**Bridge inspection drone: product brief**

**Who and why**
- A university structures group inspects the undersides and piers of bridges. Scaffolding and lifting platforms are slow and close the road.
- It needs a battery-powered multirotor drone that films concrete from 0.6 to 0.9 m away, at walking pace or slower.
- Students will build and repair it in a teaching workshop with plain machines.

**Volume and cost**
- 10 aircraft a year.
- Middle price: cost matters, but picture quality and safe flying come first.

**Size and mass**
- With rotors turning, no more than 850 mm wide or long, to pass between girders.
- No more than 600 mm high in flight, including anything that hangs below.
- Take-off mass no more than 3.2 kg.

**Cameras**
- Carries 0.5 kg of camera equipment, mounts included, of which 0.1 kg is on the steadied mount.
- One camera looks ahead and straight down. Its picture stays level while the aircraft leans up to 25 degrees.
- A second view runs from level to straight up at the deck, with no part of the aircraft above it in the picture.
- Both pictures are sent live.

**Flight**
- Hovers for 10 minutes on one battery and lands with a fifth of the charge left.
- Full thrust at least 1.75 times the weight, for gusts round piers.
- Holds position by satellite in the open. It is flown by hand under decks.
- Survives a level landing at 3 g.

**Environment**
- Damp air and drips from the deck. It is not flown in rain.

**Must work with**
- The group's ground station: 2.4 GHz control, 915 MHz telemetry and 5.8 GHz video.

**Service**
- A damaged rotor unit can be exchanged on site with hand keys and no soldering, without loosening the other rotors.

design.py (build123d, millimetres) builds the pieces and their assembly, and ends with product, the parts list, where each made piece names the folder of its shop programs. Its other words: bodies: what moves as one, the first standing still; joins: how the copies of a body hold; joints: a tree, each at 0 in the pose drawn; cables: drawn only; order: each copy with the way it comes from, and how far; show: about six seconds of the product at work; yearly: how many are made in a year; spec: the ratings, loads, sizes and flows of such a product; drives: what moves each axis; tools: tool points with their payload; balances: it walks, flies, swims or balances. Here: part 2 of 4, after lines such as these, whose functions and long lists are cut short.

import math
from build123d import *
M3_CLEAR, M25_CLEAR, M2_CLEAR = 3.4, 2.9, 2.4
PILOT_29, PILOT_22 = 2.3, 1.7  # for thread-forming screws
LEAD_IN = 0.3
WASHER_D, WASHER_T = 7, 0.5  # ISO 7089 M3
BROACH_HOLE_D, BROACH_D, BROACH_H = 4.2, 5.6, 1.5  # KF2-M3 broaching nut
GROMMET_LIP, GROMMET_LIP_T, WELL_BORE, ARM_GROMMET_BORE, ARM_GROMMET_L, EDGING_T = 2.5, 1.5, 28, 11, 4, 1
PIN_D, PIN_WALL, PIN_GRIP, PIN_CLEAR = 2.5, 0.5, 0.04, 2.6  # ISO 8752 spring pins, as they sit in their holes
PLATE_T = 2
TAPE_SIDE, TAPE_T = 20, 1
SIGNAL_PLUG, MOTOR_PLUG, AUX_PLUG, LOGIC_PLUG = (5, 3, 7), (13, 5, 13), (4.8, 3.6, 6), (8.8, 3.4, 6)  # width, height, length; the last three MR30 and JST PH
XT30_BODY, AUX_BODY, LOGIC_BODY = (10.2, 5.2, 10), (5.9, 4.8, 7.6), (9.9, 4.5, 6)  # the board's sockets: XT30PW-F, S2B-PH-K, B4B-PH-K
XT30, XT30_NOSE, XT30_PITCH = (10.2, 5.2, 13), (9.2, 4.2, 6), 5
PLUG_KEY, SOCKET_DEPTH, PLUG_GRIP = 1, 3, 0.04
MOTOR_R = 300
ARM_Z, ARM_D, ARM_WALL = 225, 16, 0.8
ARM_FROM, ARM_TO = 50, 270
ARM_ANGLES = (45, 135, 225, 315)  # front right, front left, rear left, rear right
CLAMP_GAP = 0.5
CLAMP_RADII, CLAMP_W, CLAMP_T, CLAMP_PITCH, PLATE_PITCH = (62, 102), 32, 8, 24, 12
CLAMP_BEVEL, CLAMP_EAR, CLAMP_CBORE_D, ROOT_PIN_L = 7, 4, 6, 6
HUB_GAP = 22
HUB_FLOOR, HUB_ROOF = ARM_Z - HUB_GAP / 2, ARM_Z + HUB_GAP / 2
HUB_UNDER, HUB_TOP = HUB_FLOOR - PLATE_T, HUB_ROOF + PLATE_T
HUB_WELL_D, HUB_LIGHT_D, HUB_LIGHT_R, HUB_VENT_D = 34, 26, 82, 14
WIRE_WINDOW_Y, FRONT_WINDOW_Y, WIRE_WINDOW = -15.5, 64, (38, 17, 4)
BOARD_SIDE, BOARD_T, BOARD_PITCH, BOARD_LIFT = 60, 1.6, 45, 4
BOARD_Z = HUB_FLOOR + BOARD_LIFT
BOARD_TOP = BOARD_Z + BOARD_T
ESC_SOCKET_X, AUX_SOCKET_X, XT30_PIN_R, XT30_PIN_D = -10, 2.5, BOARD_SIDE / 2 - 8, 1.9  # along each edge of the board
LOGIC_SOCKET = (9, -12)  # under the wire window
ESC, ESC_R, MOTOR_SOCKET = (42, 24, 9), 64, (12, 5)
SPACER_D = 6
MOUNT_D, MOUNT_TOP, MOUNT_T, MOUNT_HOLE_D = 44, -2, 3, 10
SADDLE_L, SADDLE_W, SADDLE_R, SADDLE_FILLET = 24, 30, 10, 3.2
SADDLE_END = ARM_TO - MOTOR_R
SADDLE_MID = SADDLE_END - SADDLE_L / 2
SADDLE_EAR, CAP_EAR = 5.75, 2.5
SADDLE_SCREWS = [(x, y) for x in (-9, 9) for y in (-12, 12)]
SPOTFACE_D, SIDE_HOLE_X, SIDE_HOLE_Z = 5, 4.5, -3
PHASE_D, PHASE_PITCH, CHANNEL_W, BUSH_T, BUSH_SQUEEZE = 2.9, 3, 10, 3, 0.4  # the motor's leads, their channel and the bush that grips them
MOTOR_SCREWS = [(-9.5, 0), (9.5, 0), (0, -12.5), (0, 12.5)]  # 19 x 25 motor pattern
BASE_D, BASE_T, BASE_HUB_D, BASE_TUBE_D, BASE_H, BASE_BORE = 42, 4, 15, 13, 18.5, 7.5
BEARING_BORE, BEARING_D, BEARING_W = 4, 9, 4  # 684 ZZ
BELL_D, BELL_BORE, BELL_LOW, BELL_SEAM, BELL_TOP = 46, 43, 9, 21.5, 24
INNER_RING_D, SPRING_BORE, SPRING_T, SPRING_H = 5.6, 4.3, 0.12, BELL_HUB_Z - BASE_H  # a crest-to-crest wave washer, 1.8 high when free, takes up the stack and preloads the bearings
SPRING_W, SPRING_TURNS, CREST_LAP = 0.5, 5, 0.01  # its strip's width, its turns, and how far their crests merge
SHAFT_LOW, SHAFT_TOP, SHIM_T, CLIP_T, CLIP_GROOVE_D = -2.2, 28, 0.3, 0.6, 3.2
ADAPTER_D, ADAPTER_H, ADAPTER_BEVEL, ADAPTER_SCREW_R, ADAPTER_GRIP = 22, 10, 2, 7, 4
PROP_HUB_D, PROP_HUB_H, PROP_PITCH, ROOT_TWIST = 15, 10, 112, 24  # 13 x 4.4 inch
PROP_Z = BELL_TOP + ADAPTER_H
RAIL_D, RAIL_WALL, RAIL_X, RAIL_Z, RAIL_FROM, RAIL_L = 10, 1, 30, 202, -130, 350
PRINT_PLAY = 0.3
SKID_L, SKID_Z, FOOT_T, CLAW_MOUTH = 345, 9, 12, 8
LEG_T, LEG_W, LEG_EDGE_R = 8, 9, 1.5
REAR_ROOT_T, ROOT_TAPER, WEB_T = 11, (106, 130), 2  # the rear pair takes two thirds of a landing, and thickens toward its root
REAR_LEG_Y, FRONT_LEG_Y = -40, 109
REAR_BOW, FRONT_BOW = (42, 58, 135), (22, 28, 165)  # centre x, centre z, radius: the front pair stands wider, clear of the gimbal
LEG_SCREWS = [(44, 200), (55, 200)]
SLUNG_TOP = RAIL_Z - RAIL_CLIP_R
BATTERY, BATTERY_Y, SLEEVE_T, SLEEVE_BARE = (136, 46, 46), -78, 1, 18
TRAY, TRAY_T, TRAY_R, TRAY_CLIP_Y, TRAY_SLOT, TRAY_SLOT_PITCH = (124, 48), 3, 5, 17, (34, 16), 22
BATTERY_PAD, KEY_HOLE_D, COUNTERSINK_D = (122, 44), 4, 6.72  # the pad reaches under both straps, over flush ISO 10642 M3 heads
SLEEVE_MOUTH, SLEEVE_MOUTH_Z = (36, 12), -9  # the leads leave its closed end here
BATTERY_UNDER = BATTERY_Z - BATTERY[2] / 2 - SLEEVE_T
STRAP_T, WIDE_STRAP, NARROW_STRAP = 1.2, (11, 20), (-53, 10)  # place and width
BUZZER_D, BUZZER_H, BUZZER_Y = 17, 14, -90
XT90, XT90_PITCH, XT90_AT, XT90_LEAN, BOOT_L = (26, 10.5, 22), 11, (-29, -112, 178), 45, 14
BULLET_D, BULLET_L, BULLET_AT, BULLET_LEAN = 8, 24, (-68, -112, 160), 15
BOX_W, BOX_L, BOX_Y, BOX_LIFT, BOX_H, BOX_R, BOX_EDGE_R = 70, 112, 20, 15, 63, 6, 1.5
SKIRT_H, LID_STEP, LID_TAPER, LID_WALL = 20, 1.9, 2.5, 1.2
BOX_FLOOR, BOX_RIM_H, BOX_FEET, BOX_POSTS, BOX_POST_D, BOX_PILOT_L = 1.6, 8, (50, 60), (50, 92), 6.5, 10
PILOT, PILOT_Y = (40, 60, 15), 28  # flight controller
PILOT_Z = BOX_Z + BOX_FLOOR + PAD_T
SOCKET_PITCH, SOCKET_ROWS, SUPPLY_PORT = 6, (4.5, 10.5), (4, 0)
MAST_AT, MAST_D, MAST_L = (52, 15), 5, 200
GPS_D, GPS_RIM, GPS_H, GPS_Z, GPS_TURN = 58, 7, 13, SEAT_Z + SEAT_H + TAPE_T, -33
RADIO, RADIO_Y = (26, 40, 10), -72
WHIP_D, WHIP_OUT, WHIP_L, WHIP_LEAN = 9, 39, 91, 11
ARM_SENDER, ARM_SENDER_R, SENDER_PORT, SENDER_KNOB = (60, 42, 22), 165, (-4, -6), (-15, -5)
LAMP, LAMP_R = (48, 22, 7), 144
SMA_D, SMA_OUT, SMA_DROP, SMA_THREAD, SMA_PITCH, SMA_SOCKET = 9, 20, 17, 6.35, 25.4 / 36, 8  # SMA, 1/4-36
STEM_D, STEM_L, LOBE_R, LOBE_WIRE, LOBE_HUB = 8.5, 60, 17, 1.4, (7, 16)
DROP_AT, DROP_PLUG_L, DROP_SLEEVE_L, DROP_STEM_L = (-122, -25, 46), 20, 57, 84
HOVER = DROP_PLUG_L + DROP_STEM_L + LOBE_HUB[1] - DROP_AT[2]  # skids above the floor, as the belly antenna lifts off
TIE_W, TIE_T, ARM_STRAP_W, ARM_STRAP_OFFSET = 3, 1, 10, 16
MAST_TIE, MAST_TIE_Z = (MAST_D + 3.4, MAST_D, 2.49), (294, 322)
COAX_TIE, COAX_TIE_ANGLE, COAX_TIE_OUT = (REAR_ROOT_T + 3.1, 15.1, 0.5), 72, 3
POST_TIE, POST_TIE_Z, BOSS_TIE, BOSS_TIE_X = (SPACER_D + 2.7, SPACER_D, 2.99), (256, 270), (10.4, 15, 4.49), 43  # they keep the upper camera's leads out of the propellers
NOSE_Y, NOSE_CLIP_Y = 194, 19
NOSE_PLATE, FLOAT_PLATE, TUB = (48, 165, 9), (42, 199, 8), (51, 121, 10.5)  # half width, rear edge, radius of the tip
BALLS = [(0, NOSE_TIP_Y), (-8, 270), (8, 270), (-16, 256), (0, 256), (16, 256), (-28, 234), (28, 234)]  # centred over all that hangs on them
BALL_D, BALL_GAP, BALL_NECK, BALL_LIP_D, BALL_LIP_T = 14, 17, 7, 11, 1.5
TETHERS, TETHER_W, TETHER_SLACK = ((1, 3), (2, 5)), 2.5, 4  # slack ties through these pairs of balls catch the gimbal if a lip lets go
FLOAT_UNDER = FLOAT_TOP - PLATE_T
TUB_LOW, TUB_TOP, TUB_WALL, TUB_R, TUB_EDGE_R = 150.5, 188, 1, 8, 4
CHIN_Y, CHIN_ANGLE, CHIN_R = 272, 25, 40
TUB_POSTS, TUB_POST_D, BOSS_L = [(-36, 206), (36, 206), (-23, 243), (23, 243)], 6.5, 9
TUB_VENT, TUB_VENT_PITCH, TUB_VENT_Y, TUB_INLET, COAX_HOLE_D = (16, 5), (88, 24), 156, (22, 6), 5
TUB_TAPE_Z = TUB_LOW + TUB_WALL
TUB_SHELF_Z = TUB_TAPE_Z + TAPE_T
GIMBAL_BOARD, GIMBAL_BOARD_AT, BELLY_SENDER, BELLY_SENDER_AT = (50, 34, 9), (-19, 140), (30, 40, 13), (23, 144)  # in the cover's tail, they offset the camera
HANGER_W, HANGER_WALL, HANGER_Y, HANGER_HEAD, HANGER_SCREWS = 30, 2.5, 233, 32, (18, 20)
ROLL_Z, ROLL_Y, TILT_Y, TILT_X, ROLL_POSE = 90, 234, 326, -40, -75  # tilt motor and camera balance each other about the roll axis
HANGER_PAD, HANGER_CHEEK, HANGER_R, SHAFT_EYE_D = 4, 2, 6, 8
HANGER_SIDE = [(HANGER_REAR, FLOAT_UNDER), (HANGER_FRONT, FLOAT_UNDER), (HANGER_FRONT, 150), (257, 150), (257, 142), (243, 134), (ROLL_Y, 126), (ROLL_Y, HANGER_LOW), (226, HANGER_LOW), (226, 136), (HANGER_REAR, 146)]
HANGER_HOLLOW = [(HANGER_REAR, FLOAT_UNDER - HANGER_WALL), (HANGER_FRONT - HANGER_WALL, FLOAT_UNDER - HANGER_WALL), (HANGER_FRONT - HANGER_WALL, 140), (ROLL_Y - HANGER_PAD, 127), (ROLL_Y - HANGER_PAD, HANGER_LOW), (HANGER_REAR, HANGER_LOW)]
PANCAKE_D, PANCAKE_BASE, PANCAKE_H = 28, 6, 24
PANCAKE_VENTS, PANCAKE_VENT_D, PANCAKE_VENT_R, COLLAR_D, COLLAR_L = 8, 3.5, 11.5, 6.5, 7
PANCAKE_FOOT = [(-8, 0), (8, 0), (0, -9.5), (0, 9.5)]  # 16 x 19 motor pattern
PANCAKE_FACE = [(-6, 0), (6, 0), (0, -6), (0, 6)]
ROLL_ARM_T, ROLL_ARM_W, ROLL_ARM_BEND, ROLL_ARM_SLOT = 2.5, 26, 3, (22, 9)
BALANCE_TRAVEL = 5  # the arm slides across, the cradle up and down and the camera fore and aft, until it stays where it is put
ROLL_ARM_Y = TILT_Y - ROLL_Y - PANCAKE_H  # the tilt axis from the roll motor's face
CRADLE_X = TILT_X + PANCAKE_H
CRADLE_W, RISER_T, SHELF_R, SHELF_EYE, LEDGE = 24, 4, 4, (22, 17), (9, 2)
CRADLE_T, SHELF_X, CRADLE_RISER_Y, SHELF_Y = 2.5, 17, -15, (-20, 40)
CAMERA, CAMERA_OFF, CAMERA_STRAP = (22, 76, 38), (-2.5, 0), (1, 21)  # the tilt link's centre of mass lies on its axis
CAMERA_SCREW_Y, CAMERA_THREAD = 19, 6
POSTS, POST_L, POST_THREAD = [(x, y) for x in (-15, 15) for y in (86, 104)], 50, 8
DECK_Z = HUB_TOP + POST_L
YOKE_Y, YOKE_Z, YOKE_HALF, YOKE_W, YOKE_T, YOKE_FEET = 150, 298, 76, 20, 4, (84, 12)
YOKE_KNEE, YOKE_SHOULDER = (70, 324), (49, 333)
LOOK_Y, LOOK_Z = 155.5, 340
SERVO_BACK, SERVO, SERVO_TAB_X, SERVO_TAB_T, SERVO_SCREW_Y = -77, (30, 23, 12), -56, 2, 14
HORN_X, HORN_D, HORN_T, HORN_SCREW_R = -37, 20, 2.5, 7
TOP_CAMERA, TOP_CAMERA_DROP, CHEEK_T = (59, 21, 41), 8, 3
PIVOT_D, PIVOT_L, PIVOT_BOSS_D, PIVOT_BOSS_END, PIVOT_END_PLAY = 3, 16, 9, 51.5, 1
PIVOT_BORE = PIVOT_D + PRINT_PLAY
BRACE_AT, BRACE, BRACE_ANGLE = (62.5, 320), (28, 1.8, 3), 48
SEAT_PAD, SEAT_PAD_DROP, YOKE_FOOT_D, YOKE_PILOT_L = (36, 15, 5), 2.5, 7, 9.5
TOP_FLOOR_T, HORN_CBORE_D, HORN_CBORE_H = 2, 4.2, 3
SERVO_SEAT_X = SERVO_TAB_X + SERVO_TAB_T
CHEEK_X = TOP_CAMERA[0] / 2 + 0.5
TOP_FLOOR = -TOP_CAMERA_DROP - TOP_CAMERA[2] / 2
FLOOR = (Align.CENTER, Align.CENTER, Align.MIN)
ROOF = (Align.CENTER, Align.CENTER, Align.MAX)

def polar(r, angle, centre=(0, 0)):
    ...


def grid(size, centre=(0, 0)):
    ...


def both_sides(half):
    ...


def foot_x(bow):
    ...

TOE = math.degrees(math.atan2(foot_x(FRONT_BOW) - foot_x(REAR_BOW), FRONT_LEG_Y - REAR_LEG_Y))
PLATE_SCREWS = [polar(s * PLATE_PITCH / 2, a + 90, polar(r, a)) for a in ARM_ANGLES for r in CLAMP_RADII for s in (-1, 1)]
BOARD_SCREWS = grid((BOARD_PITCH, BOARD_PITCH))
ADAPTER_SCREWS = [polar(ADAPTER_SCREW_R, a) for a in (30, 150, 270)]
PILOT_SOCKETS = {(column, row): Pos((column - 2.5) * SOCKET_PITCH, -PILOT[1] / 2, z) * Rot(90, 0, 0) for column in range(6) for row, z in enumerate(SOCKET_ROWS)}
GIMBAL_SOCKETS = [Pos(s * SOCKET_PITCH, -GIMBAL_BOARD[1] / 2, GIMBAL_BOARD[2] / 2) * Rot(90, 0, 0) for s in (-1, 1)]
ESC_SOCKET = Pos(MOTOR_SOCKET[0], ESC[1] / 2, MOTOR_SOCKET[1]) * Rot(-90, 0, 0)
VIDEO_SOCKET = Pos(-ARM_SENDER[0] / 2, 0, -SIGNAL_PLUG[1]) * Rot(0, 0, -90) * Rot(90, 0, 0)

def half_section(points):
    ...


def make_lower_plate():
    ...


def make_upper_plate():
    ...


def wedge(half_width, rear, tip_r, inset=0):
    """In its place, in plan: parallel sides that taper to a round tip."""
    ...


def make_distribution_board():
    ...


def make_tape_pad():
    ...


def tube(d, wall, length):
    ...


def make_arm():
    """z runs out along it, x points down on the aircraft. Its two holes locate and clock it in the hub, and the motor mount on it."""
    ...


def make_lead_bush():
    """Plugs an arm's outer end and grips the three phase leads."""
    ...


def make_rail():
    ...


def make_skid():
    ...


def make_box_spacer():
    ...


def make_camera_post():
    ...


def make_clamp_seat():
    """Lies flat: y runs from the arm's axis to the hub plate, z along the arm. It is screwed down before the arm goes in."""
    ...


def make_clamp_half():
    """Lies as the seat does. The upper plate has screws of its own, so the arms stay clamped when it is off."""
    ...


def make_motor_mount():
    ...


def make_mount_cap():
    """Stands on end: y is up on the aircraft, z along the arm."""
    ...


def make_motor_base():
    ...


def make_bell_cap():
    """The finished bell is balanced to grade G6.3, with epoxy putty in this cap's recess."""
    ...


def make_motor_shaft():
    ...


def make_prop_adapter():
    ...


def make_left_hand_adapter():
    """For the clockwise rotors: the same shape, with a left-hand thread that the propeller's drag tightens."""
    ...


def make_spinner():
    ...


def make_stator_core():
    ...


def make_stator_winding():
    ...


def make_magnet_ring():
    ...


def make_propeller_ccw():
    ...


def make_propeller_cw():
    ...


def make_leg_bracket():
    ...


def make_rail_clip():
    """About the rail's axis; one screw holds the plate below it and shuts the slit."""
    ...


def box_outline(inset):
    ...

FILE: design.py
def make_box_base():
    """A tray inside the lid's skirt, with four posts up to the roof."""
    inset = LID_WALL + PRINT_PLAY
    with BuildPart() as base:
        extrude(box_outline(inset), BOX_RIM_H, (0, 0, 1))
        chamfer(base.edges().group_by(Axis.Z)[-1], LEAD_IN)
        extrude(Plane.XY.offset(BOX_FLOOR) * box_outline(inset + LID_WALL), BOX_RIM_H, (0, 0, 1), mode=Mode.SUBTRACT)
        with Locations(*grid(BOX_POSTS)):
            Cylinder(BOX_POST_D / 2, BOX_H - LID_WALL, align=FLOOR)
        with Locations(*[(x, y, BOX_H - LID_WALL) for x, y in grid(BOX_POSTS)]):
            Hole(PILOT_29 / 2, BOX_PILOT_L)
        with BuildSketch():
            with Locations((0, WIRE_WINDOW_Y - BOX_Y)):
                RectangleRounded(*WIRE_WINDOW)
            with Locations(*grid(BOX_FEET)):
                Circle(M3_CLEAR / 2)
        extrude(amount=BOX_FLOOR, mode=Mode.SUBTRACT)
    return base.part


def make_box_lid():
    """One hood down to the base's underside: rain runs off outside the joint."""
    with BuildPart() as lid:
        extrude(box_outline(0), SKIRT_H, (0, 0, 1))
        extrude(Plane.XY.offset(SKIRT_H) * box_outline(LID_STEP), BOX_H - SKIRT_H, taper=LID_TAPER)
        fillet(lid.edges().group_by(Axis.Z)[-1], BOX_EDGE_R)
        extrude(box_outline(LID_WALL), SKIRT_H - LID_WALL, (0, 0, 1), mode=Mode.SUBTRACT)
        extrude(Plane.XY.offset(SKIRT_H - LID_WALL) * box_outline(LID_STEP + LID_WALL), BOX_H - SKIRT_H, taper=LID_TAPER, mode=Mode.SUBTRACT)
        with Locations(*grid(BOX_POSTS)):
            Hole(M3_CLEAR / 2)
    return lid.part


# ---------------------------------------------------------------- nose gimbal


def make_gimbal_cover():
    """In its place. It hangs on the floating plate, clear of the nose plate; its tail is roofed."""
    rear = TUB[1]
    with BuildPart() as tub:
        extrude(Plane.XY.offset(TUB_LOW) * wedge(*TUB), TUB_TOP - TUB_LOW, (0, 0, 1))
        with BuildSketch(Plane.YZ) as side:  # the floor sweeps up to the nose
            chin = polar(TUB_TOP - TUB_LOW, CHIN_ANGLE, (CHIN_Y, TUB_LOW))
            Polygon((rear - 1, TUB_LOW), (CHIN_Y, TUB_LOW), chin, (chin[0], TUB_TOP), (rear - 1, TUB_TOP), align=None)
            fillet(side.vertices().filter_by_position(Axis.X, CHIN_Y - 1, CHIN_Y + 1), CHIN_R)
        extrude(amount=TUB[0] + 1, both=True, mode=Mode.INTERSECT)
        floor, walls = tub.faces().filter_by(lambda face: face.normal_at().Z < -0.5), tub.faces().filter_by(lambda face: abs(face.normal_at().Z) < 0.5)
        fillet(set(floor.edges()) & set(walls.edges()), TUB_EDGE_R)
        offset(amount=-TUB_WALL, openings=tub.faces().sort_by(Axis.Z)[-1])
        with BuildSketch(Plane.XY.offset(TUB_TOP)):
            add(wedge(*TUB))
            split(bisect_by=Plane.XZ.offset(-NOSE_PLATE[1]))
        extrude(amount=-TUB_WALL)
        with Locations(*[(x, y, TUB_TAPE_Z) for x, y in TUB_POSTS]):
            Cylinder(TUB_POST_D / 2, FLOAT_UNDER - TUB_TAPE_Z, align=FLOOR)
        with Locations(*[(x, y, FLOAT_UNDER) for x, y in TUB_POSTS]):
            Hole(PILOT_29 / 2, BOSS_L)
        with BuildSketch(Plane.XZ.offset(-rear)):  # for the controller's plugs and the antenna's lead
            with Locations((GIMBAL_BOARD_AT[0], TUB_SHELF_Z + GIMBAL_BOARD[2] / 2)):
                RectangleRounded(*TUB_INLET, 1)
            with Locations((BELLY_SENDER_AT[0], TUB_SHELF_Z + BELLY_SENDER[2] / 2)):
                Circle(COAX_HOLE_D / 2)
        extrude(amount=-2 * TUB_WALL, mode=Mode.SUBTRACT)
        with BuildSketch(Plane.XY.offset(TUB_LOW)):
            with Locations((0, TUB_VENT_Y)):
                with GridLocations(*TUB_VENT_PITCH, 2, 3):
                    SlotOverall(*TUB_VENT, rotation=90)
            with Locations((0, HANGER_Y)):  # the hanger leaves here
                Rectangle(HANGER_W + 2 * PRINT_PLAY, HANGER_HEAD + 2 * PRINT_PLAY)
        extrude(amount=TUB_WALL, mode=Mode.SUBTRACT)
    return tub.part


def make_gimbal_hanger():
    screws = [(x, y, FLOAT_UNDER) for x, y in grid(HANGER_SCREWS, (0, HANGER_Y))]
    with BuildPart() as hanger:
        with BuildSketch(Plane.YZ) as side:
            Polygon(*reversed(HANGER_SIDE), align=None)
            fillet(side.vertices().filter_by(lambda v: ROLL_Z < v.Y < TUB_LOW - 1), HANGER_R)
        extrude(amount=HANGER_W / 2, both=True)
        fillet(hanger.edges().filter_by(Axis.X, reverse=True).filter_by(lambda edge: edge.center().Y > ROLL_Y and ROLL_Z < edge.center().Z < TUB_LOW - 1), HANGER_CHEEK)
        with BuildSketch(Plane.YZ):
            Polygon(*reversed(HANGER_HOLLOW), align=None)
        extrude(amount=HANGER_W / 2 - HANGER_CHEEK, both=True, mode=Mode.SUBTRACT)
        with Locations(*screws):
            Cylinder(TUB_POST_D / 2, BOSS_L + 1, align=ROOF)
            Hole(PILOT_29 / 2, BOSS_L)
        with Locations(Pos(0, ROLL_Y, ROLL_Z) * Rot(-90, 0, 0)):
            Hole(SHAFT_EYE_D / 2, HANGER_PAD)
            with Locations(*PANCAKE_FOOT):
                Hole(M25_CLEAR / 2, HANGER_PAD)
    return hanger.part


def make_roll_arm():
    """From the middle of the roll motor's face: x to starboard, y forward."""
    t, r, w = ROLL_ARM_T, ROLL_ARM_BEND, ROLL_ARM_W
    with BuildPart() as arm:
        with BuildSketch() as section:
            Polygon((0, 0), (0, t), (TILT_X, t), (TILT_X, ROLL_ARM_Y), (TILT_X - t, ROLL_ARM_Y), (TILT_X - t, 0), align=None)
            fillet(section.vertices().sort_by_distance((TILT_X, t))[0], r)
            fillet(section.vertices().sort_by_distance((TILT_X - t, 0))[0], r + t)
        extrude(amount=w / 2, both=True)
        roll_face, tilt_face = Plane((0, 0, 0), (1, 0, 0), (0, 1, 0)), Plane((TILT_X - t, ROLL_ARM_Y, 0), (0, 1, 0), (1, 0, 0))
        with BuildSketch(roll_face, tilt_face):
            Circle(w / 2)
        extrude(amount=t)
        with BuildSketch(roll_face):
            with Locations(*PANCAKE_FACE):
                SlotCenterToCenter(BALANCE_TRAVEL, M25_CLEAR)
        extrude(amount=t, mode=Mode.SUBTRACT)
        with BuildSketch(tilt_face):
            Circle(SHAFT_EYE_D / 2)
            with Locations(*PANCAKE_FOOT):
                Circle(M25_CLEAR / 2)
            with Locations((-ROLL_ARM_Y / 2, 0)):
                SlotOverall(*ROLL_ARM_SLOT)
        extrude(amount=t, mode=Mode.SUBTRACT)
    return arm.part


def make_camera_cradle():
    """About the point where roll and tilt axes cross. The camera stands on the ledge and is screwed to the shelf."""
    with BuildPart() as cradle:
        with BuildSketch(Plane.YZ.offset(CRADLE_X)):
            Circle(CRADLE_W / 2)
            with Locations((CRADLE_RISER_Y, 0)):
                Rectangle(-CRADLE_RISER_Y, CRADLE_W, align=(Align.MIN, Align.CENTER))
            with Locations(*PANCAKE_FACE):
                SlotCenterToCenter(BALANCE_TRAVEL, M25_CLEAR, rotation=90, mode=Mode.SUBTRACT)
        extrude(amount=CRADLE_T)
        with Locations((CRADLE_X, CRADLE_RISER_Y, 0)):
            Box(SHELF_X - CRADLE_X, RISER_T, CRADLE_W, align=(Align.MIN, Align.MIN, Align.CENTER))
        with BuildSketch(Plane.YZ.offset(SHELF_X)) as shelf:
            with Locations((sum(SHELF_Y) / 2, CAMERA_OFF[1])):
                Rectangle(SHELF_Y[1] - SHELF_Y[0], CAMERA[2])
            fillet(shelf.vertices().group_by(Axis.Y)[-1], SHELF_R)
            SlotOverall(*SHELF_EYE, rotation=90, mode=Mode.SUBTRACT)  # the driver reaches the motor's screws through here
            with Locations((CAMERA_SCREW_Y, CAMERA_OFF[1])):
                SlotCenterToCenter(BALANCE_TRAVEL, M3_CLEAR, mode=Mode.SUBTRACT)
        extrude(amount=-CRADLE_T)
        with Locations((SHELF_X - CRADLE_T, SHELF_Y[0], CAMERA_OFF[1] - CAMERA[2] / 2)):
            Box(LEDGE[0] + CRADLE_T, SHELF_Y[1] - SHELF_Y[0], LEDGE[1], align=(Align.MIN, Align.MIN, Align.MAX))
    return cradle.part


# ---------------------------------------------------------------- upper camera


def make_camera_yoke():
    """In its place but for y."""
    knee, shoulder, t = YOKE_KNEE, YOKE_SHOULDER, YOKE_T
    outer = [(YOKE_HALF, YOKE_Z), (YOKE_HALF, YOKE_Z + t), (knee[0], knee[1] + 2), (shoulder[0], shoulder[1] + 1), (shoulder[0], shoulder[1] - 3), (knee[0] - 3, knee[1] - 1), (YOKE_HALF - t, YOKE_Z + t)]
    with BuildPart() as yoke:
        with BuildSketch(Plane.XZ):
            Polygon(*both_sides(outer), align=None)
        extrude(amount=YOKE_W / 2, both=True)
        with BuildSketch(Plane.XZ):  # braces
            for s in (-1, 1):
                with Locations((s * BRACE_AT[0], BRACE_AT[1])):
                    Rectangle(*BRACE[:2], rotation=-s * BRACE_ANGLE)
        extrude(amount=BRACE[2] / 2, both=True)
        with BuildSketch(Plane.YZ.offset(SERVO_SEAT_X)):  # servo seat
            with Locations((0, LOOK_Z - SEAT_PAD_DROP)):
                RectangleRounded(*SEAT_PAD[:2], 2)
            with Locations((-SERVO_SCREW_Y, LOOK_Z), (SERVO_SCREW_Y, LOOK_Z)):
                Circle(PILOT_22 / 2, mode=Mode.SUBTRACT)
        extrude(amount=SEAT_PAD[2])
        with Locations((SERVO_SEAT_X, 0, LOOK_Z - SERVO[2] / 2 - PRINT_PLAY)):
            Box(SERVO[0], SERVO[1] + 2 * PRINT_PLAY, SERVO[2] + 1, align=FLOOR, mode=Mode.SUBTRACT)
        with BuildSketch(Plane.YZ.offset(PIVOT_END_PLAY - HORN_X)):  # pivot boss
            with Locations((LOOK_Y - YOKE_Y, LOOK_Z - SEAT_PAD_DROP)):
                SlotOverall(SEAT_PAD[1], PIVOT_BOSS_D, rotation=90)
        extrude(amount=PIVOT_BOSS_END + HORN_X - PIVOT_END_PLAY)
        with Locations(Pos(PIVOT_BOSS_END, LOOK_Y - YOKE_Y, LOOK_Z) * Rot(0, 90, 0)):
            CounterSinkHole(PIVOT_BORE / 2, PIVOT_BORE / 2 + LEAD_IN, PIVOT_L, 90)
        with Locations(*[(x, y, DECK_Z + PLATE_T) for x, y in grid(YOKE_FEET)]):
            Cylinder(YOKE_FOOT_D / 2, YOKE_Z - DECK_Z - PLATE_T, align=FLOOR)
            Cylinder(PILOT_29 / 2, YOKE_PILOT_L, align=FLOOR, mode=Mode.SUBTRACT)
    return yoke.part


def make_top_cradle():
    """About the middle of its tilt axis."""
    with BuildPart() as cradle:
        with Locations((0, 0, TOP_FLOOR)):
            Box(2 * (CHEEK_X + CHEEK_T), TOP_CAMERA[1], TOP_FLOOR_T, align=ROOF)
        for s in (-1, 1):
            with BuildSketch(Plane.YZ.offset(s * CHEEK_X)):
                Circle(TOP_CAMERA[1] / 2)
                Rectangle(TOP_CAMERA[1], -TOP_FLOOR, align=(Align.CENTER, Align.MAX))
            extrude(amount=s * CHEEK_T)
            with BuildSketch(Plane.YZ.offset(s * CHEEK_X)):
                Circle(HORN_D / 2 if s < 0 else PIVOT_BOSS_D / 2)
            extrude(amount=s * (-HORN_X - CHEEK_X))
        with Locations(*[Pos(-CHEEK_X, s * HORN_SCREW_R, 0) * Rot(0, 90, 0) for s in (-1, 1)]):
            CounterBoreHole(M2_CLEAR / 2, HORN_CBORE_D / 2, HORN_CBORE_H, -HORN_X - CHEEK_X)
        with Locations(*[Pos(CHEEK_X, s * HORN_SCREW_R, 0) * Rot(0, 90, 0) for s in (-1, 1)]):  # the driver passes here
            Cylinder(HORN_CBORE_D / 2, CHEEK_T, align=FLOOR, mode=Mode.SUBTRACT)
        with Locations(Pos(-HORN_X, 0, 0) * Rot(0, 90, 0)):
            CounterSinkHole(PIVOT_BORE / 2, PIVOT_BORE / 2 + LEAD_IN, -HORN_X - CHEEK_X - 1, 90)
    return cradle.part


# ---------------------------------------------------------------- bought units


def case(size, radius=2):
    """A cased or sleeved unit that stands on z = 0."""
    with BuildPart() as unit:
        Box(*size, align=FLOOR)
        fillet(unit.edges(), radius)
    return unit.part


def make_flight_controller():
    """The supply's socket is keyed the other way from the rest."""
    return socketed(case(PILOT, 1.5), [(place, SIGNAL_PLUG, -1 if port == SUPPLY_PORT else 1) for port, place in PILOT_SOCKETS.items()])


def make_arm_sender():
    with BuildPart() as unit:
        Box(*ARM_SENDER, align=ROOF)
        fillet(unit.edges(), 1.5)
        with Locations((0, 0, -ARM_SENDER[2])):  # cooling ribs
            with GridLocations(0, 5, 1, 7):
                Box(ARM_SENDER[0] - 10, 2, 1, align=FLOOR, mode=Mode.SUBTRACT)
        with BuildSketch(Plane.YZ.offset(ARM_SENDER[0] / 2)):
            with Locations(SENDER_PORT):
                Circle(SMA_THREAD / 2)
        extrude(amount=SMA_SOCKET)
    return socketed(unit.part, [(VIDEO_SOCKET, SIGNAL_PLUG, 1)])


def make_telemetry_radio():
    with BuildPart() as unit:
        Box(*RADIO)
        fillet(unit.edges(), 1)
        with BuildSketch(Plane.XZ.offset(RADIO[1] / 2)):
            Circle(SMA_THREAD / 2)
        extrude(amount=SMA_SOCKET)
    return unit.part


def make_sender_knob():
    with BuildPart() as knob:
        Cylinder(5, 8, align=FLOOR)
        fillet(knob.edges().group_by(Axis.Z)[-1], 2)
    return knob.part


def make_sma_elbow():
    """From the sender's face along x, then down."""
    with BuildPart() as elbow:
        with BuildSketch(Plane.YZ.offset(2)):
            RegularPolygon(SMA_D / 2, 6)
        extrude(amount=8)
        with Locations(Pos(10, 0, 0) * Rot(0, 90, 0)):
            Cylinder(3, SMA_OUT - 10, align=FLOOR)
        with Locations((SMA_OUT, 0, 0)):
            Box(7, 7, 8)
            Cylinder(SMA_THREAD / 2, SMA_DROP, align=ROOF)
        with BuildSketch(Plane.XY.offset(-SMA_DROP)):
            with Locations((SMA_OUT, 0)):
                RegularPolygon(SMA_D / 2 + 0.3, 6)
        extrude(amount=9)
        with Locations(Rot(0, 90, 0)):
            Cylinder(SMA_THREAD / 2, SMA_SOCKET, align=FLOOR, mode=Mode.SUBTRACT)
    return elbow.part


def make_antenna_stem():
    with BuildPart() as stem:
        Cylinder(STEM_D / 2, STEM_L, align=ROOF)
    return stem.part


def make_cloverleaf():
    with BuildPart() as lobe:
        with BuildSketch() as leaf:
            with BuildLine():
                Polyline(polar(LOBE_R, -45), (0, 0), polar(LOBE_R, 45))
                ThreePointArc(polar(LOBE_R, -45), (LOBE_R, 0), polar(LOBE_R, 45))
            make_face()
            fillet(leaf.vertices().filter_by(lambda v: v.X > 1), 4)
            offset(amount=-LOBE_WIRE, mode=Mode.SUBTRACT)
        extrude(amount=LOBE_WIRE / 2, both=True)
    with BuildPart() as antenna:
        Cylinder(LOBE_HUB[0] / 2, LOBE_HUB[1], align=ROOF)
        with Locations(*[Pos(0, 0, -LOBE_HUB[1] / 2) * Rot(0, 0, a) * Rot(45, 0, 0) for a in (20, 140, 260)]):
            add(lobe.part)
    return antenna.part


def make_drop_plug():
    with BuildPart() as plug:
        Cylinder(3.5, DROP_PLUG_L, align=ROOF)
        for z in (-1, -11):
            with BuildSketch(Plane.XY.offset(z)):
                RegularPolygon(SMA_D / 2 + 0.5, 6)
            extrude(amount=-8)
    return plug.part


def make_drop_stem():
    with BuildPart() as stem:
        Cylinder(5, DROP_SLEEVE_L, align=ROOF)
        fillet(stem.edges().filter_by(GeomType.CIRCLE), 1.5)
        Cylinder(3, DROP_STEM_L, align=ROOF)
    return stem.part


def make_whip_antenna():
    """From the radio's face toward -y, then down."""
    with BuildPart() as whip:
        with Locations(Rot(90, 0, 0)):
            Cylinder(WHIP_D / 2 - 0.5, WHIP_OUT, align=FLOOR)
            Cylinder(SMA_THREAD / 2, SMA_SOCKET, align=FLOOR, mode=Mode.SUBTRACT)
        with Locations((0, -WHIP_OUT, WHIP_D / 2)):
            Cone(WHIP_D / 2 - 0.5, WHIP_D / 2 + 0.5, WHIP_L + WHIP_D / 2, align=ROOF)
        fillet(whip.edges().group_by(Axis.Z)[0], 3)
        fillet(whip.edges().group_by(Axis.Z)[-1], 0.8)
    return whip.part


def make_gps_disc():
    with BuildPart() as disc:
        with BuildSketch(Plane.XZ) as section:
            with BuildLine():
                Polyline((0, GPS_H), (0, 0), (GPS_D / 2, 0), (GPS_D / 2, GPS_RIM))
                TangentArc((0, GPS_H), (GPS_D / 2, GPS_RIM), tangent=(1, 0))
            make_face()
            fillet(section.vertices().group_by(Axis.X)[-1], 2)
        revolve(axis=Axis.Z)
        with Locations(Pos(GPS_D / 2 - 4, 0, GPS_RIM / 2) * Rot(0, 90, 0)):  # strain relief
            Cylinder(3, 10, align=FLOOR)
    return disc.part


def make_battery():
    with BuildPart() as pack:
        Box(*BATTERY)
        fillet(pack.edges().filter_by(Axis.X), 4)
        with BuildSketch(Plane.YZ.offset(BATTERY[0] / 2)):  # the seams of its four cells
            with GridLocations(0, BATTERY[2] / 4, 1, 3):
                Rectangle(BATTERY[1], 1)
        extrude(amount=-1, mode=Mode.SUBTRACT)
    return pack.part


def band(width, height, radius, thick, length):
    """A closed strap about x, round a section of that width in y and height in z."""
    with BuildPart() as strap:
        with BuildSketch(Plane.YZ):
            RectangleRounded(width + 2 * thick, height + 2 * thick, radius + thick)
            RectangleRounded(width, height, radius, mode=Mode.SUBTRACT)
        extrude(amount=length / 2, both=True)
    return strap.part


def make_battery_sleeve():
    """About the middle of the pack; open to starboard."""
    with BuildPart() as sleeve:
        with Locations((-SLEEVE_BARE / 2, 0, 0)):
            add(band(*BATTERY[1:], 4, SLEEVE_T, BATTERY[0] - SLEEVE_BARE))
        with BuildSketch(Plane.YZ.offset(-BATTERY[0] / 2)):
            RectangleRounded(BATTERY[1] + 2 * SLEEVE_T, BATTERY[2] + 2 * SLEEVE_T, 4 + SLEEVE_T)
            with Locations((0, SLEEVE_MOUTH_Z)):
                RectangleRounded(*SLEEVE_MOUTH, 2, mode=Mode.SUBTRACT)
        extrude(amount=-SLEEVE_T)
    return sleeve.part


def battery_strap(width):
    """Round tray and pack; z = 0 is under the pack."""
    with BuildPart() as strap:
        for grow, mode in ((STRAP_T, Mode.ADD), (0, Mode.SUBTRACT)):
            with BuildSketch(Plane.YZ) as section:
                with Locations((0, -grow)):
                    Rectangle(TRAY[1] + 2 * grow, SLUNG_TOP - BATTERY_UNDER + 2 * grow, align=(Align.CENTER, Align.MIN))
                fillet(section.vertices().group_by(Axis.Y)[0], 4 + SLEEVE_T + grow)
                if grow:
                    fillet(section.vertices().group_by(Axis.Y)[-1], grow)
            extrude(amount=width / 2, both=True, mode=mode)
    return strap.part


def arm_strap(size):
    """Round an arm and the unit of that size under it; about the arm's axis, x. It opens by hand when the arm is exchanged."""
    corner = (size[1] / 2, -ARM_D / 2)
    angle = math.degrees(math.atan2(corner[1], corner[0]) + math.acos(ARM_D / 2 / math.hypot(*corner)))
    with BuildPart() as strap:
        with BuildSketch(Plane.YZ) as loop:
            with BuildLine():
                Polyline(polar(ARM_D / 2, angle), corner, (corner[0], corner[1] - size[2]), (-corner[0], corner[1] - size[2]), (-corner[0], corner[1]), polar(ARM_D / 2, 180 - angle))
                ThreePointArc(polar(ARM_D / 2, 180 - angle), (0, ARM_D / 2), polar(ARM_D / 2, angle))
            inside = make_face()
            offset(amount=STRAP_T)
            add(inside, mode=Mode.SUBTRACT)
        extrude(amount=ARM_STRAP_W / 2, both=True)
    return strap.part


def lead_tie(loop):
    """A cable tie about x, round a loop of that width, height and corner radius."""
    with BuildPart() as tie:
        add(band(*loop, TIE_T, TIE_W))
        with Locations((0, loop[0] / 2 + TIE_T / 2, 0)):
            Box(TIE_W + 1.5, 3, 4.5, align=(Align.CENTER, Align.MIN, Align.CENTER))
    return tie.part


def make_tether():
    """Its two balls stand along y; it hangs from their upper lips, at z = 0."""
    span = math.dist(*[BALLS[n] for n in TETHERS[0]])
    height = BALL_GAP + 2 * (PLATE_T + BALL_LIP_T) + TETHER_SLACK
    with BuildPart() as tie:
        with Locations((0, 0, -height / 2)):
            add(band(span - TIE_T, height, TIE_T, TIE_T, TETHER_W))
        Box(TETHER_W + 1.5, 4.5, 3.5, align=FLOOR)
    return tie.part


def make_well_grommet():
    hole, lip = HUB_WELL_D / 2, HUB_WELL_D / 2 + GROMMET_LIP
    low, high = -GROMMET_LIP_T, PLATE_T + GROMMET_LIP_T
    with BuildPart() as grommet:
        revolve(half_section([(WELL_BORE / 2, low), (lip, low), (lip, 0), (hole, 0), (hole, PLATE_T), (lip, PLATE_T), (lip, high), (WELL_BORE / 2, high)]), Axis.Z)
    return grommet.part


def make_window_edging():
    with BuildPart() as edging:
        with BuildSketch(Plane.XY.offset(-EDGING_T), Plane.XY.offset(PLATE_T)):
            RectangleRounded(*WIRE_WINDOW)
            offset(amount=EDGING_T)
        extrude(amount=EDGING_T)
        with BuildSketch():
            RectangleRounded(*WIRE_WINDOW)
        extrude(amount=PLATE_T)
        with BuildSketch():
            RectangleRounded(*WIRE_WINDOW)
            offset(amount=-EDGING_T)
        extrude(amount=2 * PLATE_T, both=True, mode=Mode.SUBTRACT)
    return edging.part


def make_arm_grommet():
    with BuildPart() as grommet:
        Cylinder(ARM_D / 2 - ARM_WALL, ARM_GROMMET_L, align=FLOOR)
        Cylinder(ARM_D / 2, GROMMET_LIP_T, align=ROOF)
        Hole(ARM_GROMMET_BORE / 2)
    return grommet.part


def make_buzzer():
    with BuildPart() as buzzer:
        Cylinder(BUZZER_D / 2, BUZZER_H, align=ROOF)
        fillet(buzzer.edges().group_by(Axis.Z)[0], 5)
        with Locations((0, 0, -BUZZER_H)):
            Cylinder(1, 2, align=FLOOR, mode=Mode.SUBTRACT)
    return buzzer.part


def make_xt90():
    with BuildPart() as plug:
        Box(*XT90)
        chamfer(plug.edges().filter_by(Axis.X).group_by(Axis.Z)[0], 3)  # its key
        with Locations(*[(x, 0, XT90[2] / 2) for x in (6, 8, 10)]):
            Box(0.8, XT90[1], 1, mode=Mode.SUBTRACT)
    return plug.part


def make_plug_boot():
    """Shrunk over the pack's half of the plug."""
    with BuildPart() as boot:
        with Locations((-XT90[0] / 2, 0, 0)):
            Box(BOOT_L, XT90[1] + 1, XT90[2] + 1, align=(Align.MIN, Align.CENTER, Align.CENTER))
        chamfer(boot.edges().filter_by(Axis.X).group_by(Axis.Z)[0], 3)
        add(make_xt90(), mode=Mode.SUBTRACT)
    return boot.part


def keyed(size, hand=1, grow=0):
    """The section of a plug or its socket: one corner is cut off, so that it goes in one way only."""
    with BuildSketch() as section:
        Rectangle(size[0] + grow, size[1] + grow)
        chamfer(section.vertices().sort_by_distance((hand * size[0], size[1]))[0], PLUG_KEY)
    return section.sketch


def keyed_plug(size, hand=1):
    """Its nose is at z = 0, its lead leaves toward +z."""
    with BuildPart() as plug:
        extrude(keyed(size, hand, PLUG_GRIP), size[2], (0, 0, 1))
    return plug.part


def make_xt30():
    with BuildPart() as plug:
        extrude(keyed(XT30), XT30[2], (0, 0, 1))
        extrude(keyed(XT30_NOSE), XT30_NOSE[2] + 0.5, (0, 0, 1), mode=Mode.SUBTRACT)
    return plug.part


def make_xt30_socket():
    with BuildPart() as socket:
        Box(*XT30_BODY, align=ROOF)
        add(keyed_plug(XT30_NOSE))
    return socket.part


def board_socket(body, plug):
    """Its mouth is at z = 0."""
    with BuildPart() as socket:
        Box(*body, align=ROOF)
        extrude(keyed(plug), SOCKET_DEPTH, (0, 0, -1), mode=Mode.SUBTRACT)
    return socket.part


def socketed(unit, sockets):
    """A unit with keyed sockets: each a place at its mouth, with z outward, the plug's size and the key's hand."""
    with BuildPart() as part:
        add(unit)
        for place, size, hand in sockets:
            with BuildSketch(place):
                add(keyed(size, hand))
            extrude(amount=-SOCKET_DEPTH, mode=Mode.SUBTRACT)
    return part.part


def make_speed_controller():
    return socketed(case(ESC), [(ESC_SOCKET, MOTOR_PLUG, 1)])


def make_gimbal_controller():
    return socketed(case(GIMBAL_BOARD, 1), [(place, SIGNAL_PLUG, hand) for place, hand in zip(GIMBAL_SOCKETS, (-1, 1))])


def make_bullet_connector():
    with BuildPart() as sleeve:
        Cylinder(BULLET_D / 2, BULLET_L, rotation=(0, 90, 0))
        fillet(sleeve.edges().filter_by(GeomType.CIRCLE), 1)
    return sleeve.part


def make_damper_ball():
    """z = 0 is the top of the floating plate."""
    lip, neck = BALL_LIP_D / 2, BALL_NECK / 2
    with BuildPart() as ball:
        with BuildSketch(Plane.XZ):
            with BuildLine():
                for z, way in ((0, -1), (BALL_GAP, 1)):
                    Polyline((lip, z), (neck, z), (neck, z + way * PLATE_T), (lip, z + way * PLATE_T), (lip, z + way * (PLATE_T + BALL_LIP_T)), (2, z + way * (PLATE_T + BALL_LIP_T)), (2, z - way * 2))
                ThreePointArc((lip, 0), (BALL_D / 2, BALL_GAP / 2), (lip, BALL_GAP))
                ThreePointArc((2, 2), (BALL_D / 2 - 1.5, BALL_GAP / 2), (2, BALL_GAP - 2))
            make_face()
        revolve(axis=Axis.Z)
    return ball.part


def make_gimbal_stator():
    with BuildPart() as stator:
        Cylinder(PANCAKE_D / 2, PANCAKE_BASE, align=FLOOR)
        chamfer(stator.edges().group_by(Axis.Z)[0], 1)
        Cylinder(11, PANCAKE_H - 6, align=FLOOR)
        Hole(2.02)
        with Locations(*PANCAKE_FOOT):
            Cylinder(1.25, 5, align=FLOOR, mode=Mode.SUBTRACT)
    return stator.part


def make_gimbal_bell():
    r, low, top = PANCAKE_D / 2, PANCAKE_BASE + 0.5, PANCAKE_H
    collar = [(0, -COLLAR_L), (2, -COLLAR_L), (2, 1 - COLLAR_L), (COLLAR_D / 2, 1 - COLLAR_L), (COLLAR_D / 2, -0.5), (2, -0.5)]
    seam = [(r, top - 6), (r - 0.4, top - 5.6), (r, top - 5.2)]
    with BuildPart() as bell:
        revolve(half_section([*collar, (2, top - 6), (3, top - 6), (3, top - 5.5), (11.4, top - 5.5), (11.4, low), (r, low), *seam, (r, top - 4), (r - 3, top), (0, top)]), Axis.Z)
        with Locations((0, 0, top)):
            with Locations(*PANCAKE_FACE):
                Hole(1.25, 5)
            with PolarLocations(PANCAKE_VENT_R, PANCAKE_VENTS, 180 / PANCAKE_VENTS):
                Hole(PANCAKE_VENT_D / 2, 6)
    return bell.part

def make_main_camera():
    with BuildPart() as camera:
        Box(*CAMERA)
        fillet(camera.edges(), 5)
        with Locations(Pos(0, CAMERA[1] / 2 - 1, 4) * Rot(-90, 0, 0)):
            Cylinder(8.5, 5, align=FLOOR)
            with Locations((0, 0, 5)):
                Cylinder(6, 1, align=ROOF, mode=Mode.SUBTRACT)
        with Locations(Pos(-CAMERA[0] / 2, CAMERA_SCREW_Y - CAMERA_OFF[0], 0) * Rot(0, -90, 0)):
            Hole(1.5, CAMERA_THREAD)  # M3
    return camera.part


def make_top_camera():
    with BuildPart() as camera:
        Box(*TOP_CAMERA)
        fillet(camera.edges(), 2.5)
        with Locations(Pos(-15, TOP_CAMERA[1] / 2, 7) * Rot(-90, 0, 0)):
            Cylinder(10.5, 8, align=FLOOR)
            with Locations((0, 0, 8)):
                Cylinder(7, 1, align=ROOF, mode=Mode.SUBTRACT)
    return camera.part


def make_servo_case():
    """About its shaft, x; x as on the aircraft."""
    side = YOKE_Y - LOOK_Y
    with BuildPart() as servo:
        with Locations((SERVO_BACK, side, 0)):
            Box(*SERVO, align=(Align.MIN, Align.CENTER, Align.CENTER))
        fillet(servo.edges(), 0.8)
        with BuildSketch(Plane.YZ.offset(SERVO_TAB_X)):
            with Locations((side, 0)):
                RectangleRounded(2 * SERVO_SCREW_Y + 5, SERVO[2] - 2, 1)
                with GridLocations(2 * SERVO_SCREW_Y, 0, 2, 1):
                    Circle(M2_CLEAR / 2, mode=Mode.SUBTRACT)
        extrude(amount=SERVO_TAB_T)
        with Locations(Pos(SERVO_BACK + SERVO[0], 0, 0) * Rot(0, 90, 0)):
            Cylinder(5, 4, align=FLOOR)
            Cylinder(2.52, 8, mode=Mode.SUBTRACT)
        with Locations(Pos(SERVO_BACK, side, 0) * Rot(0, 90, 0)):
            Cylinder(1.5, 0.8, align=FLOOR, mode=Mode.SUBTRACT)
    return servo.part


def make_servo_horn():
    with BuildPart() as horn:
        with BuildSketch(Plane.YZ.offset(HORN_X)):
            Circle(HORN_D / 2)
            with GridLocations(2 * HORN_SCREW_R, 0, 2, 1):
                Circle(1, mode=Mode.SUBTRACT)
        extrude(amount=-HORN_T)
        with BuildSketch(Plane.YZ.offset(HORN_X)):
            Circle(2.5)
        extrude(amount=SERVO_BACK + SERVO[0] - 4 - HORN_X)
    return horn.part


# ---------------------------------------------------------------- standard parts

CAP_HEADS = {2: (3.8, 2, 1.5), 2.5: (4.5, 2.5, 2), 3: (5.5, 3, 2.5)}  # ISO 4762: head, height, key
BUTTON_HEADS = {2.5: (4.7, 1.4, 1.5), 3: (5.7, 1.65, 2)}  # ISO 7380
PAN_HEADS = {2.2: (4.2, 1.8), 2.9: (5.5, 2.4)}
LOCKNUTS = {3: (5.5, 2.4, 4), 6: (10, 5.2, 7)}  # ISO 10511: flats, hexagon, height


def socket_screw(d, length, button=False):
    head, high, key = (BUTTON_HEADS if button else CAP_HEADS)[d]
    crown = [(head / 2, 0.25), (0.4 * head, 0.65 * high), (0.24 * head, high)] if button else [(head / 2, 0.9 * high), (0.45 * head, high)]
    with BuildPart() as screw:
        revolve(half_section([(0, -length), (0.38 * d, -length), (d / 2, 0.12 * d - length), (d / 2, 0), (head / 2, 0), *crown, (0, high)]), Axis.Z)
        with BuildSketch(Plane.XY.offset(high)):
            RegularPolygon(key / 2, 6, major_radius=False)
        extrude(amount=-0.55 * high, mode=Mode.SUBTRACT)
    return screw.part


def tapping_screw(d, length):
    head, high = PAN_HEADS[d]
    with BuildPart() as screw:
        revolve(half_section([(0, -length), (0.1 * d, -length), (d / 2, 0.8 * d - length), (d / 2, 0), (head / 2, 0), (head / 2, 0.58 * high), (head / 3, high), (0, high)]), Axis.Z)
        with BuildSketch(Plane.XY.offset(high)):
            Rectangle(d, d / 4)
            Rectangle(d / 4, d)
        extrude(amount=-high / 2, mode=Mode.SUBTRACT)
    return screw.part


def locknut(d):
    flats, hexagon, high = LOCKNUTS[d]
    with BuildPart() as nut:
        with BuildSketch():
            RegularPolygon(flats / 2, 6, major_radius=False)
        extrude(amount=hexagon)
        with Locations((0, 0, hexagon)):
            Cone(0.47 * flats, 0.4 * flats, high - hexagon, align=FLOOR)
        Hole(d / 2)
    return nut.part


def countersunk_screw(length):
    with BuildPart() as screw:
        revolve(half_section([(0, -length), (1.2, -length), (1.5, 0.3 - length), (1.5, 1.5 - COUNTERSINK_D / 2), (COUNTERSINK_D / 2, 0), (0, 0)]), Axis.Z)  # ISO 10642 M3
        with BuildSketch():
            RegularPolygon(1, 6, major_radius=False)
        extrude(amount=-1.2, mode=Mode.SUBTRACT)
    return screw.part


def spring_pin(length):
    with BuildPart() as pin:
        add(tube(PIN_D + PIN_GRIP, PIN_WALL, length))
        chamfer(pin.edges().filter_by(GeomType.CIRCLE).group_by(SortBy.RADIUS)[-1], LEAD_IN)
        Box(PIN_D, 0.2, length, align=(Align.MIN, Align.CENTER, Align.MIN), mode=Mode.SUBTRACT)
    return pin.part


def make_wave_washer():
    """As it sits, pressed between the upper bearing and the bell."""
    half, pitch = SPRING_BORE / 2 + SPRING_W, (SPRING_H - CREST_LAP) / SPRING_TURNS
    with BuildPart() as washer:
        with BuildSketch(Plane.XZ):
            for turn in range(SPRING_TURNS):  # the coiled strip's turns are drawn closed, with two waves each
                low, high = turn * pitch, (turn + 1) * pitch + CREST_LAP - SPRING_T
                ends, middle = (high, low) if turn % 2 else (low, high)
                with BuildLine():
                    for lift in (0, SPRING_T):
                        ThreePointArc((-half, ends + lift), (0, middle + lift), (half, ends + lift))
                    for s in (-1, 1):
                        Line((s * half, ends), (s * half, ends + SPRING_T))
                make_face()
        extrude(amount=INNER_RING_D, both=True)
        add(tube(2 * half, SPRING_W, 2 * SPRING_H), mode=Mode.INTERSECT)
    return washer.part


def make_broaching_nut():
    with BuildPart() as nut:
        Cylinder(BROACH_D / 2, BROACH_H, align=FLOOR)
        Cylinder(BROACH_HOLE_D / 2, BROACH_H, align=ROOF)  # drawn as the hole: its knurl is 4.7 across and cuts into the laminate
        Hole(1.5)
    return nut.part


def make_set_screw():
    with BuildPart() as screw:
        Cylinder(1.5, 3, align=ROOF)
        chamfer(screw.edges().group_by(Axis.Z)[0], 0.35)
        with BuildSketch():
            RegularPolygon(0.75, 6, major_radius=False)
        extrude(amount=-1.2, mode=Mode.SUBTRACT)
    return screw.part


def make_e_clip():
    with BuildPart() as clip:
        with BuildSketch():
            Circle(3.5)
            Circle(CLIP_GROOVE_D / 2, mode=Mode.SUBTRACT)
            Rectangle(4, 2.7, align=(Align.MIN, Align.CENTER), mode=Mode.SUBTRACT)
        extrude(amount=CLIP_T)
    return clip.part


def make_dowel():
    with BuildPart() as pin:
        Cylinder(PIVOT_D / 2, PIVOT_L, align=FLOOR)
        chamfer(pin.edges().filter_by(GeomType.CIRCLE), LEAD_IN)
    return pin.part


# ---------------------------------------------------------------- places

AIR = Pos(0, 0, HOVER)
FLIP = Rot(180, 0, 0)
TO_X, TO_Y = Rot(0, 90, 0), Rot(-90, 0, 0)  # turn a piece's z to +x, to +y
ARMS = [AIR * Rot(0, 0, a) * Pos(0, 0, ARM_Z) for a in ARM_ANGLES]
MOUNTS = [arm * Pos(MOTOR_R, 0, 0) for arm in ARMS]
MOTORS = [mount * Pos(0, 0, MOUNT_TOP) for mount in MOUNTS]
BAYS = [AIR * Rot(0, 0, a + 45) for a in ARM_ANGLES]  # each speed controller lies at -y of its bay, and feeds the arm at +x
LEVEL = AIR * Pos(0, 0, ROLL_Z) * Rot(0, ROLL_POSE, 0)
TILT = LEVEL * Pos(0, TILT_Y, 0)
ROLL_MOTOR = AIR * Pos(0, ROLL_Y, ROLL_Z) * TO_Y
ROLL_BELL = LEVEL * Pos(0, ROLL_Y, 0) * TO_Y
TILT_MOTOR = TILT * Pos(TILT_X, 0, 0) * TO_X * Rot(0, 0, 90)
LOOK = AIR * Pos(0, LOOK_Y, LOOK_Z)
SENDER = ARMS[2] * Pos(ARM_SENDER_R, 0, -ARM_D / 2)
SENDER_FACE = SENDER * Pos(ARM_SENDER[0] / 2, 0, 0)
ELBOW = SENDER_FACE * Pos(0, *SENDER_PORT)
DROP = AIR * Pos(*DROP_AT)
COAX_HOLD = AIR * Pos(-REAR_BOW[0], REAR_LEG_Y, REAR_BOW[1]) * Rot(0, COAX_TIE_ANGLE - 90, 0) * Pos(0, 0, REAR_BOW[2] + COAX_TIE_OUT)
GPS = AIR * Pos(*MAST_AT, GPS_Z) * Rot(0, 0, GPS_TURN)
PLUG = AIR * Pos(*XT90_AT) * Rot(0, -XT90_LEAN, 0)
BULLET = AIR * Pos(*BULLET_AT) * Rot(0, -BULLET_LEAN, 0)
RAIL_CLIPS = [AIR * Pos(s * RAIL_X, y0 + t * dy, RAIL_Z) * Rot(0, 0, 90 - 90 * s) for y0, dy in ((BATTERY_Y, TRAY_CLIP_Y), (NOSE_Y, NOSE_CLIP_Y)) for s in (-1, 1) for t in (-1, 1)]
LEG_BOLTS = [(AIR * Pos(s * x, y, z) * Rot(-90 * way, 0, 0), t / 2) for y, way, t in ((REAR_LEG_Y, -1, REAR_ROOT_T), (FRONT_LEG_Y, 1, LEG_T)) for s in (-1, 1) for x, z in LEG_SCREWS]
CLAMPS = [arm * Pos(r, 0, 0) for arm in ARMS for r in CLAMP_RADII]
ON_ARM = Plane.YZ.location * Pos(0, 0, -CLAMP_T / 2)
ESCS = [bay * Pos(0, -ESC_R, HUB_FLOOR + TAPE_T) for bay in BAYS]
PILOT_AT, CONTROLLER_AT = AIR * Pos(0, PILOT_Y, PILOT_Z), AIR * Pos(*GIMBAL_BOARD_AT, TUB_SHELF_Z)
ESC_PORTS, RADIO_PORT, RECEIVER_PORT, GPS_PORT, GIMBAL_PORT, SERVO_PORT = [(5, 0), (0, 0), (0, 1), (1, 1)], (3, 1), (3, 0), (5, 1), (2, 0), (1, 0)  # column, row
SEATED = Pos(0, 0, -SOCKET_DEPTH)
SIGNAL_SOCKETS = [PILOT_AT * PILOT_SOCKETS[port] for port in (*ESC_PORTS, RADIO_PORT, RECEIVER_PORT, GPS_PORT, GIMBAL_PORT, SERVO_PORT)] + [CONTROLLER_AT * GIMBAL_SOCKETS[1], SENDER * VIDEO_SOCKET]
SUPPLY_SOCKETS = [PILOT_AT * PILOT_SOCKETS[SUPPLY_PORT], CONTROLLER_AT * GIMBAL_SOCKETS[0]]
ESC_OUTLETS = [bay * Pos(ESC_SOCKET_X, -BOARD_SIDE / 2, BOARD_TOP + XT30_BODY[1] / 2) * Rot(90, 0, 0) for bay in BAYS]
AUX_OUTLETS = [bay * Pos(AUX_SOCKET_X, -BOARD_SIDE / 2, BOARD_TOP + AUX_BODY[1] / 2) * Rot(90, 0, 0) for bay in BAYS[:3]]  # starboard, front, port
LOGIC_OUTLET = AIR * Pos(*LOGIC_SOCKET, BOARD_TOP + LOGIC_BODY[2])
CAMERA_SCREW = TILT * Pos(SHELF_X - CRADLE_T, CAMERA_SCREW_Y, CAMERA_OFF[1]) * TO_X * FLIP
TETHER_LOOPS = [AIR * Pos((a[0] + b[0]) / 2, (a[1] + b[1]) / 2, SLUNG_TOP + BALL_LIP_T) * Rot(0, 0, math.degrees(math.atan2(a[0] - b[0], b[1] - a[1]))) for a, b in ([BALLS[n] for n in pair] for pair in TETHERS)]
VIDEO_POST, SERVO_POST = POSTS[1], POSTS[3]
SKIDS = [AIR * Pos(s * (foot_x(FRONT_BOW) + foot_x(REAR_BOW)) / 2, (FRONT_LEG_Y + REAR_LEG_Y) / 2, SKID_Z) * Rot(0, 0, -s * TOE) for s in (-1, 1)]
RADIO_Z = HUB_ROOF - TAPE_T - RADIO[2] / 2
TAPED_UNDER = HUB_UNDER - TAPE_T


def at(x, y, z):
    return AIR * Pos(x, y, z)


if __name__ == "__main__":
    arm, rail, skid, mount, mount_cap, lead_bush = make_arm(), make_rail(), make_skid(), make_motor_mount(), make_mount_cap(), make_lead_bush()
    clamp_seat, clamp_half, root_pin, mount_pin = make_clamp_seat(), make_clamp_half(), spring_pin(ROOT_PIN_L), spring_pin(SADDLE_W)
    base, core, winding, magnets, bell_cap, shaft = make_motor_base(), make_stator_core(), make_stator_winding(), make_magnet_ring(), make_bell_cap(), make_motor_shaft()
    adapter, spinner, prop_ccw, prop_cw = make_prop_adapter(), make_spinner(), make_propeller_ccw(), make_propeller_cw()
    inner_ring, outer_ring, shim, e_clip = tube(INNER_RING_D, 0.8, BEARING_W), tube(BEARING_D, 1.68, BEARING_W), tube(INNER_RING_D, 0.75, SHIM_T), make_e_clip()
    bracket, rail_clip, box_spacer, post, board_spacer = make_leg_bracket(), make_rail_clip(), make_box_spacer(), make_camera_post(), tube(SPACER_D, 1.4, BOARD_LIFT)
    tape, ball, tether, esc, cloverleaf, edging = make_tape_pad(), make_damper_ball(), make_tether(), make_speed_controller(), make_cloverleaf(), make_window_edging()
    gimbal_stator, gimbal_bell, sender_strap, lamp_strap = make_gimbal_stator(), make_gimbal_bell(), arm_strap(ARM_SENDER), arm_strap(LAMP)
    xt30, motor_plug, aux_plug, signal_plug, supply_plug = make_xt30(), keyed_plug(MOTOR_PLUG), keyed_plug(AUX_PLUG), keyed_plug(SIGNAL_PLUG), keyed_plug(SIGNAL_PLUG, -1)
    xt30_socket, aux_socket = make_xt30_socket(), board_socket(AUX_BODY, AUX_PLUG)
    m3x10, m3x12, m3x25, m25x8, m2x6 = socket_screw(3, 10), socket_screw(3, 12), socket_screw(3, 25), socket_screw(2.5, 8), socket_screw(2, 6)
    b3x6, b3x8, b3x10, b3x30 = (socket_screw(3, n, True) for n in (6, 8, 10, 30))
    c3x16, nut, washer, wave_washer, broach_nut = countersunk_screw(16), locknut(3), tube(WASHER_D, 1.9, WASHER_T), make_wave_washer(), make_broaching_nut()
    arm_grommet, mast_tie, post_tie = make_arm_grommet(), lead_tie(MAST_TIE), lead_tie(POST_TIE)
    b25x6, b25x8, tap29, tap22 = socket_screw(2.5, 6, True), socket_screw(2.5, 8, True), tapping_screw(2.9, 9.5), tapping_screw(2.2, 6.5)
    bearing_seats = [motor * Pos(0, 0, z) for motor in MOTORS for z in (0, BASE_H - BEARING_W)]
    assembly = Compound(children=[
        at(0, 0, HUB_UNDER) * make_lower_plate(),  # Lower plate-1
        at(0, 0, HUB_ROOF) * make_upper_plate(),  # Upper plate-1
        *[c * FLIP * ON_ARM * clamp_seat for c in CLAMPS],  # Clamp seat
        *[c * ON_ARM * clamp_half for c in CLAMPS],  # Clamp half
        *[c * Pos(0, s * CLAMP_PITCH / 2, CLAMP_EAR) * m3x10 for c in CLAMPS for s in (-1, 1)],  # Clamp screw
        *[at(x, y, z) * turn * b3x6 for z, turn in ((HUB_UNDER, FLIP), (HUB_TOP, Rot())) for x, y in PLATE_SCREWS],  # Plate screw
        *[a * Pos(CLAMP_RADII[0], 0, -HUB_GAP / 2) * root_pin for a in ARMS],  # Root pin
        *[a * Pos(ARM_FROM, 0, 0) * TO_X * arm for a in ARMS],  # Arm
        *[m * mount for m in MOUNTS],  # Motor mount
        *[m * Plane.YZ.offset(SADDLE_END - SADDLE_L).location * mount_cap for m in MOUNTS],  # Mount cap
        *[m * Pos(SADDLE_MID - SIDE_HOLE_X, -SADDLE_W / 2, SIDE_HOLE_Z) * TO_Y * mount_pin for m in MOUNTS],  # Mount pin
        *[m * Pos(SADDLE_END - BUSH_T, 0, 0) * TO_X * lead_bush for m in MOUNTS],  # Lead bush
        *[m * Pos(SADDLE_MID + x, y, CLAMP_GAP / 2 + CAP_EAR) * m25x8 for m in MOUNTS for x, y in SADDLE_SCREWS],  # Cap screw
        *[m * Pos(x, y, -MOUNT_T) * FLIP * b3x6 for m in MOTORS for x, y in MOTOR_SCREWS],  # Motor screw
        *[m * base for m in MOTORS],  # Motor base
        *[seat * outer_ring for seat in bearing_seats],  # Bearing outer ring
        *[seat * inner_ring for seat in bearing_seats],  # Bearing inner ring
        *[m * core for m in MOTORS],  # Stator core
        *[m * winding for m in MOTORS],  # Stator winding
        *[m * magnets for m in MOTORS],  # Magnet ring
        *[m * bell_cap for m in MOTORS],  # Bell cap
        *[m * shaft for m in MOTORS],  # Motor shaft
        *[m * Pos(0, 0, BASE_H) * wave_washer for m in MOTORS],  # Wave washer
        *[m * Pos(0, 0, -SHIM_T) * shim for m in MOTORS],  # Shim
        *[m * Pos(0, 0, z) * e_clip for z in (-SHIM_T - CLIP_T, BELL_TOP) for m in MOTORS],  # E-clip
        *[MOTORS[k] * Pos(0, 0, BELL_TOP) * adapter for k in (0, 2)],  # Prop adapter
        *[MOTORS[k] * Pos(0, 0, BELL_TOP) * make_left_hand_adapter() for k in (1, 3)],  # Left-hand adapter
        *[m * Pos(x, y, BELL_TOP + ADAPTER_GRIP) * m25x8 for m in MOTORS for x, y in ADAPTER_SCREWS],  # Adapter screw
        *[MOTORS[k] * Pos(0, 0, PROP_Z) * Rot(0, 0, 45 * k) * prop_ccw for k in (0, 2)],  # Propeller CCW
        *[MOTORS[k] * Pos(0, 0, PROP_Z) * prop_cw for k in (1, 3)],  # Propeller CW
        *[MOTORS[k] * Pos(0, 0, PROP_Z + PROP_HUB_H) * spinner for k in (1, 3)],  # Spinner
        *[MOTORS[k] * Pos(0, 0, PROP_Z + PROP_HUB_H) * locknut(6) for k in (0, 2)],  # Prop nut
        *[at(x, y, HUB_FLOOR) * board_spacer for x, y in BOARD_SCREWS],  # Board spacer
        at(0, 0, BOARD_Z) * make_distribution_board(),  # Distribution board-1
        *[at(x, y, HUB_UNDER) * FLIP * b3x10 for x, y in BOARD_SCREWS],  # Board screw
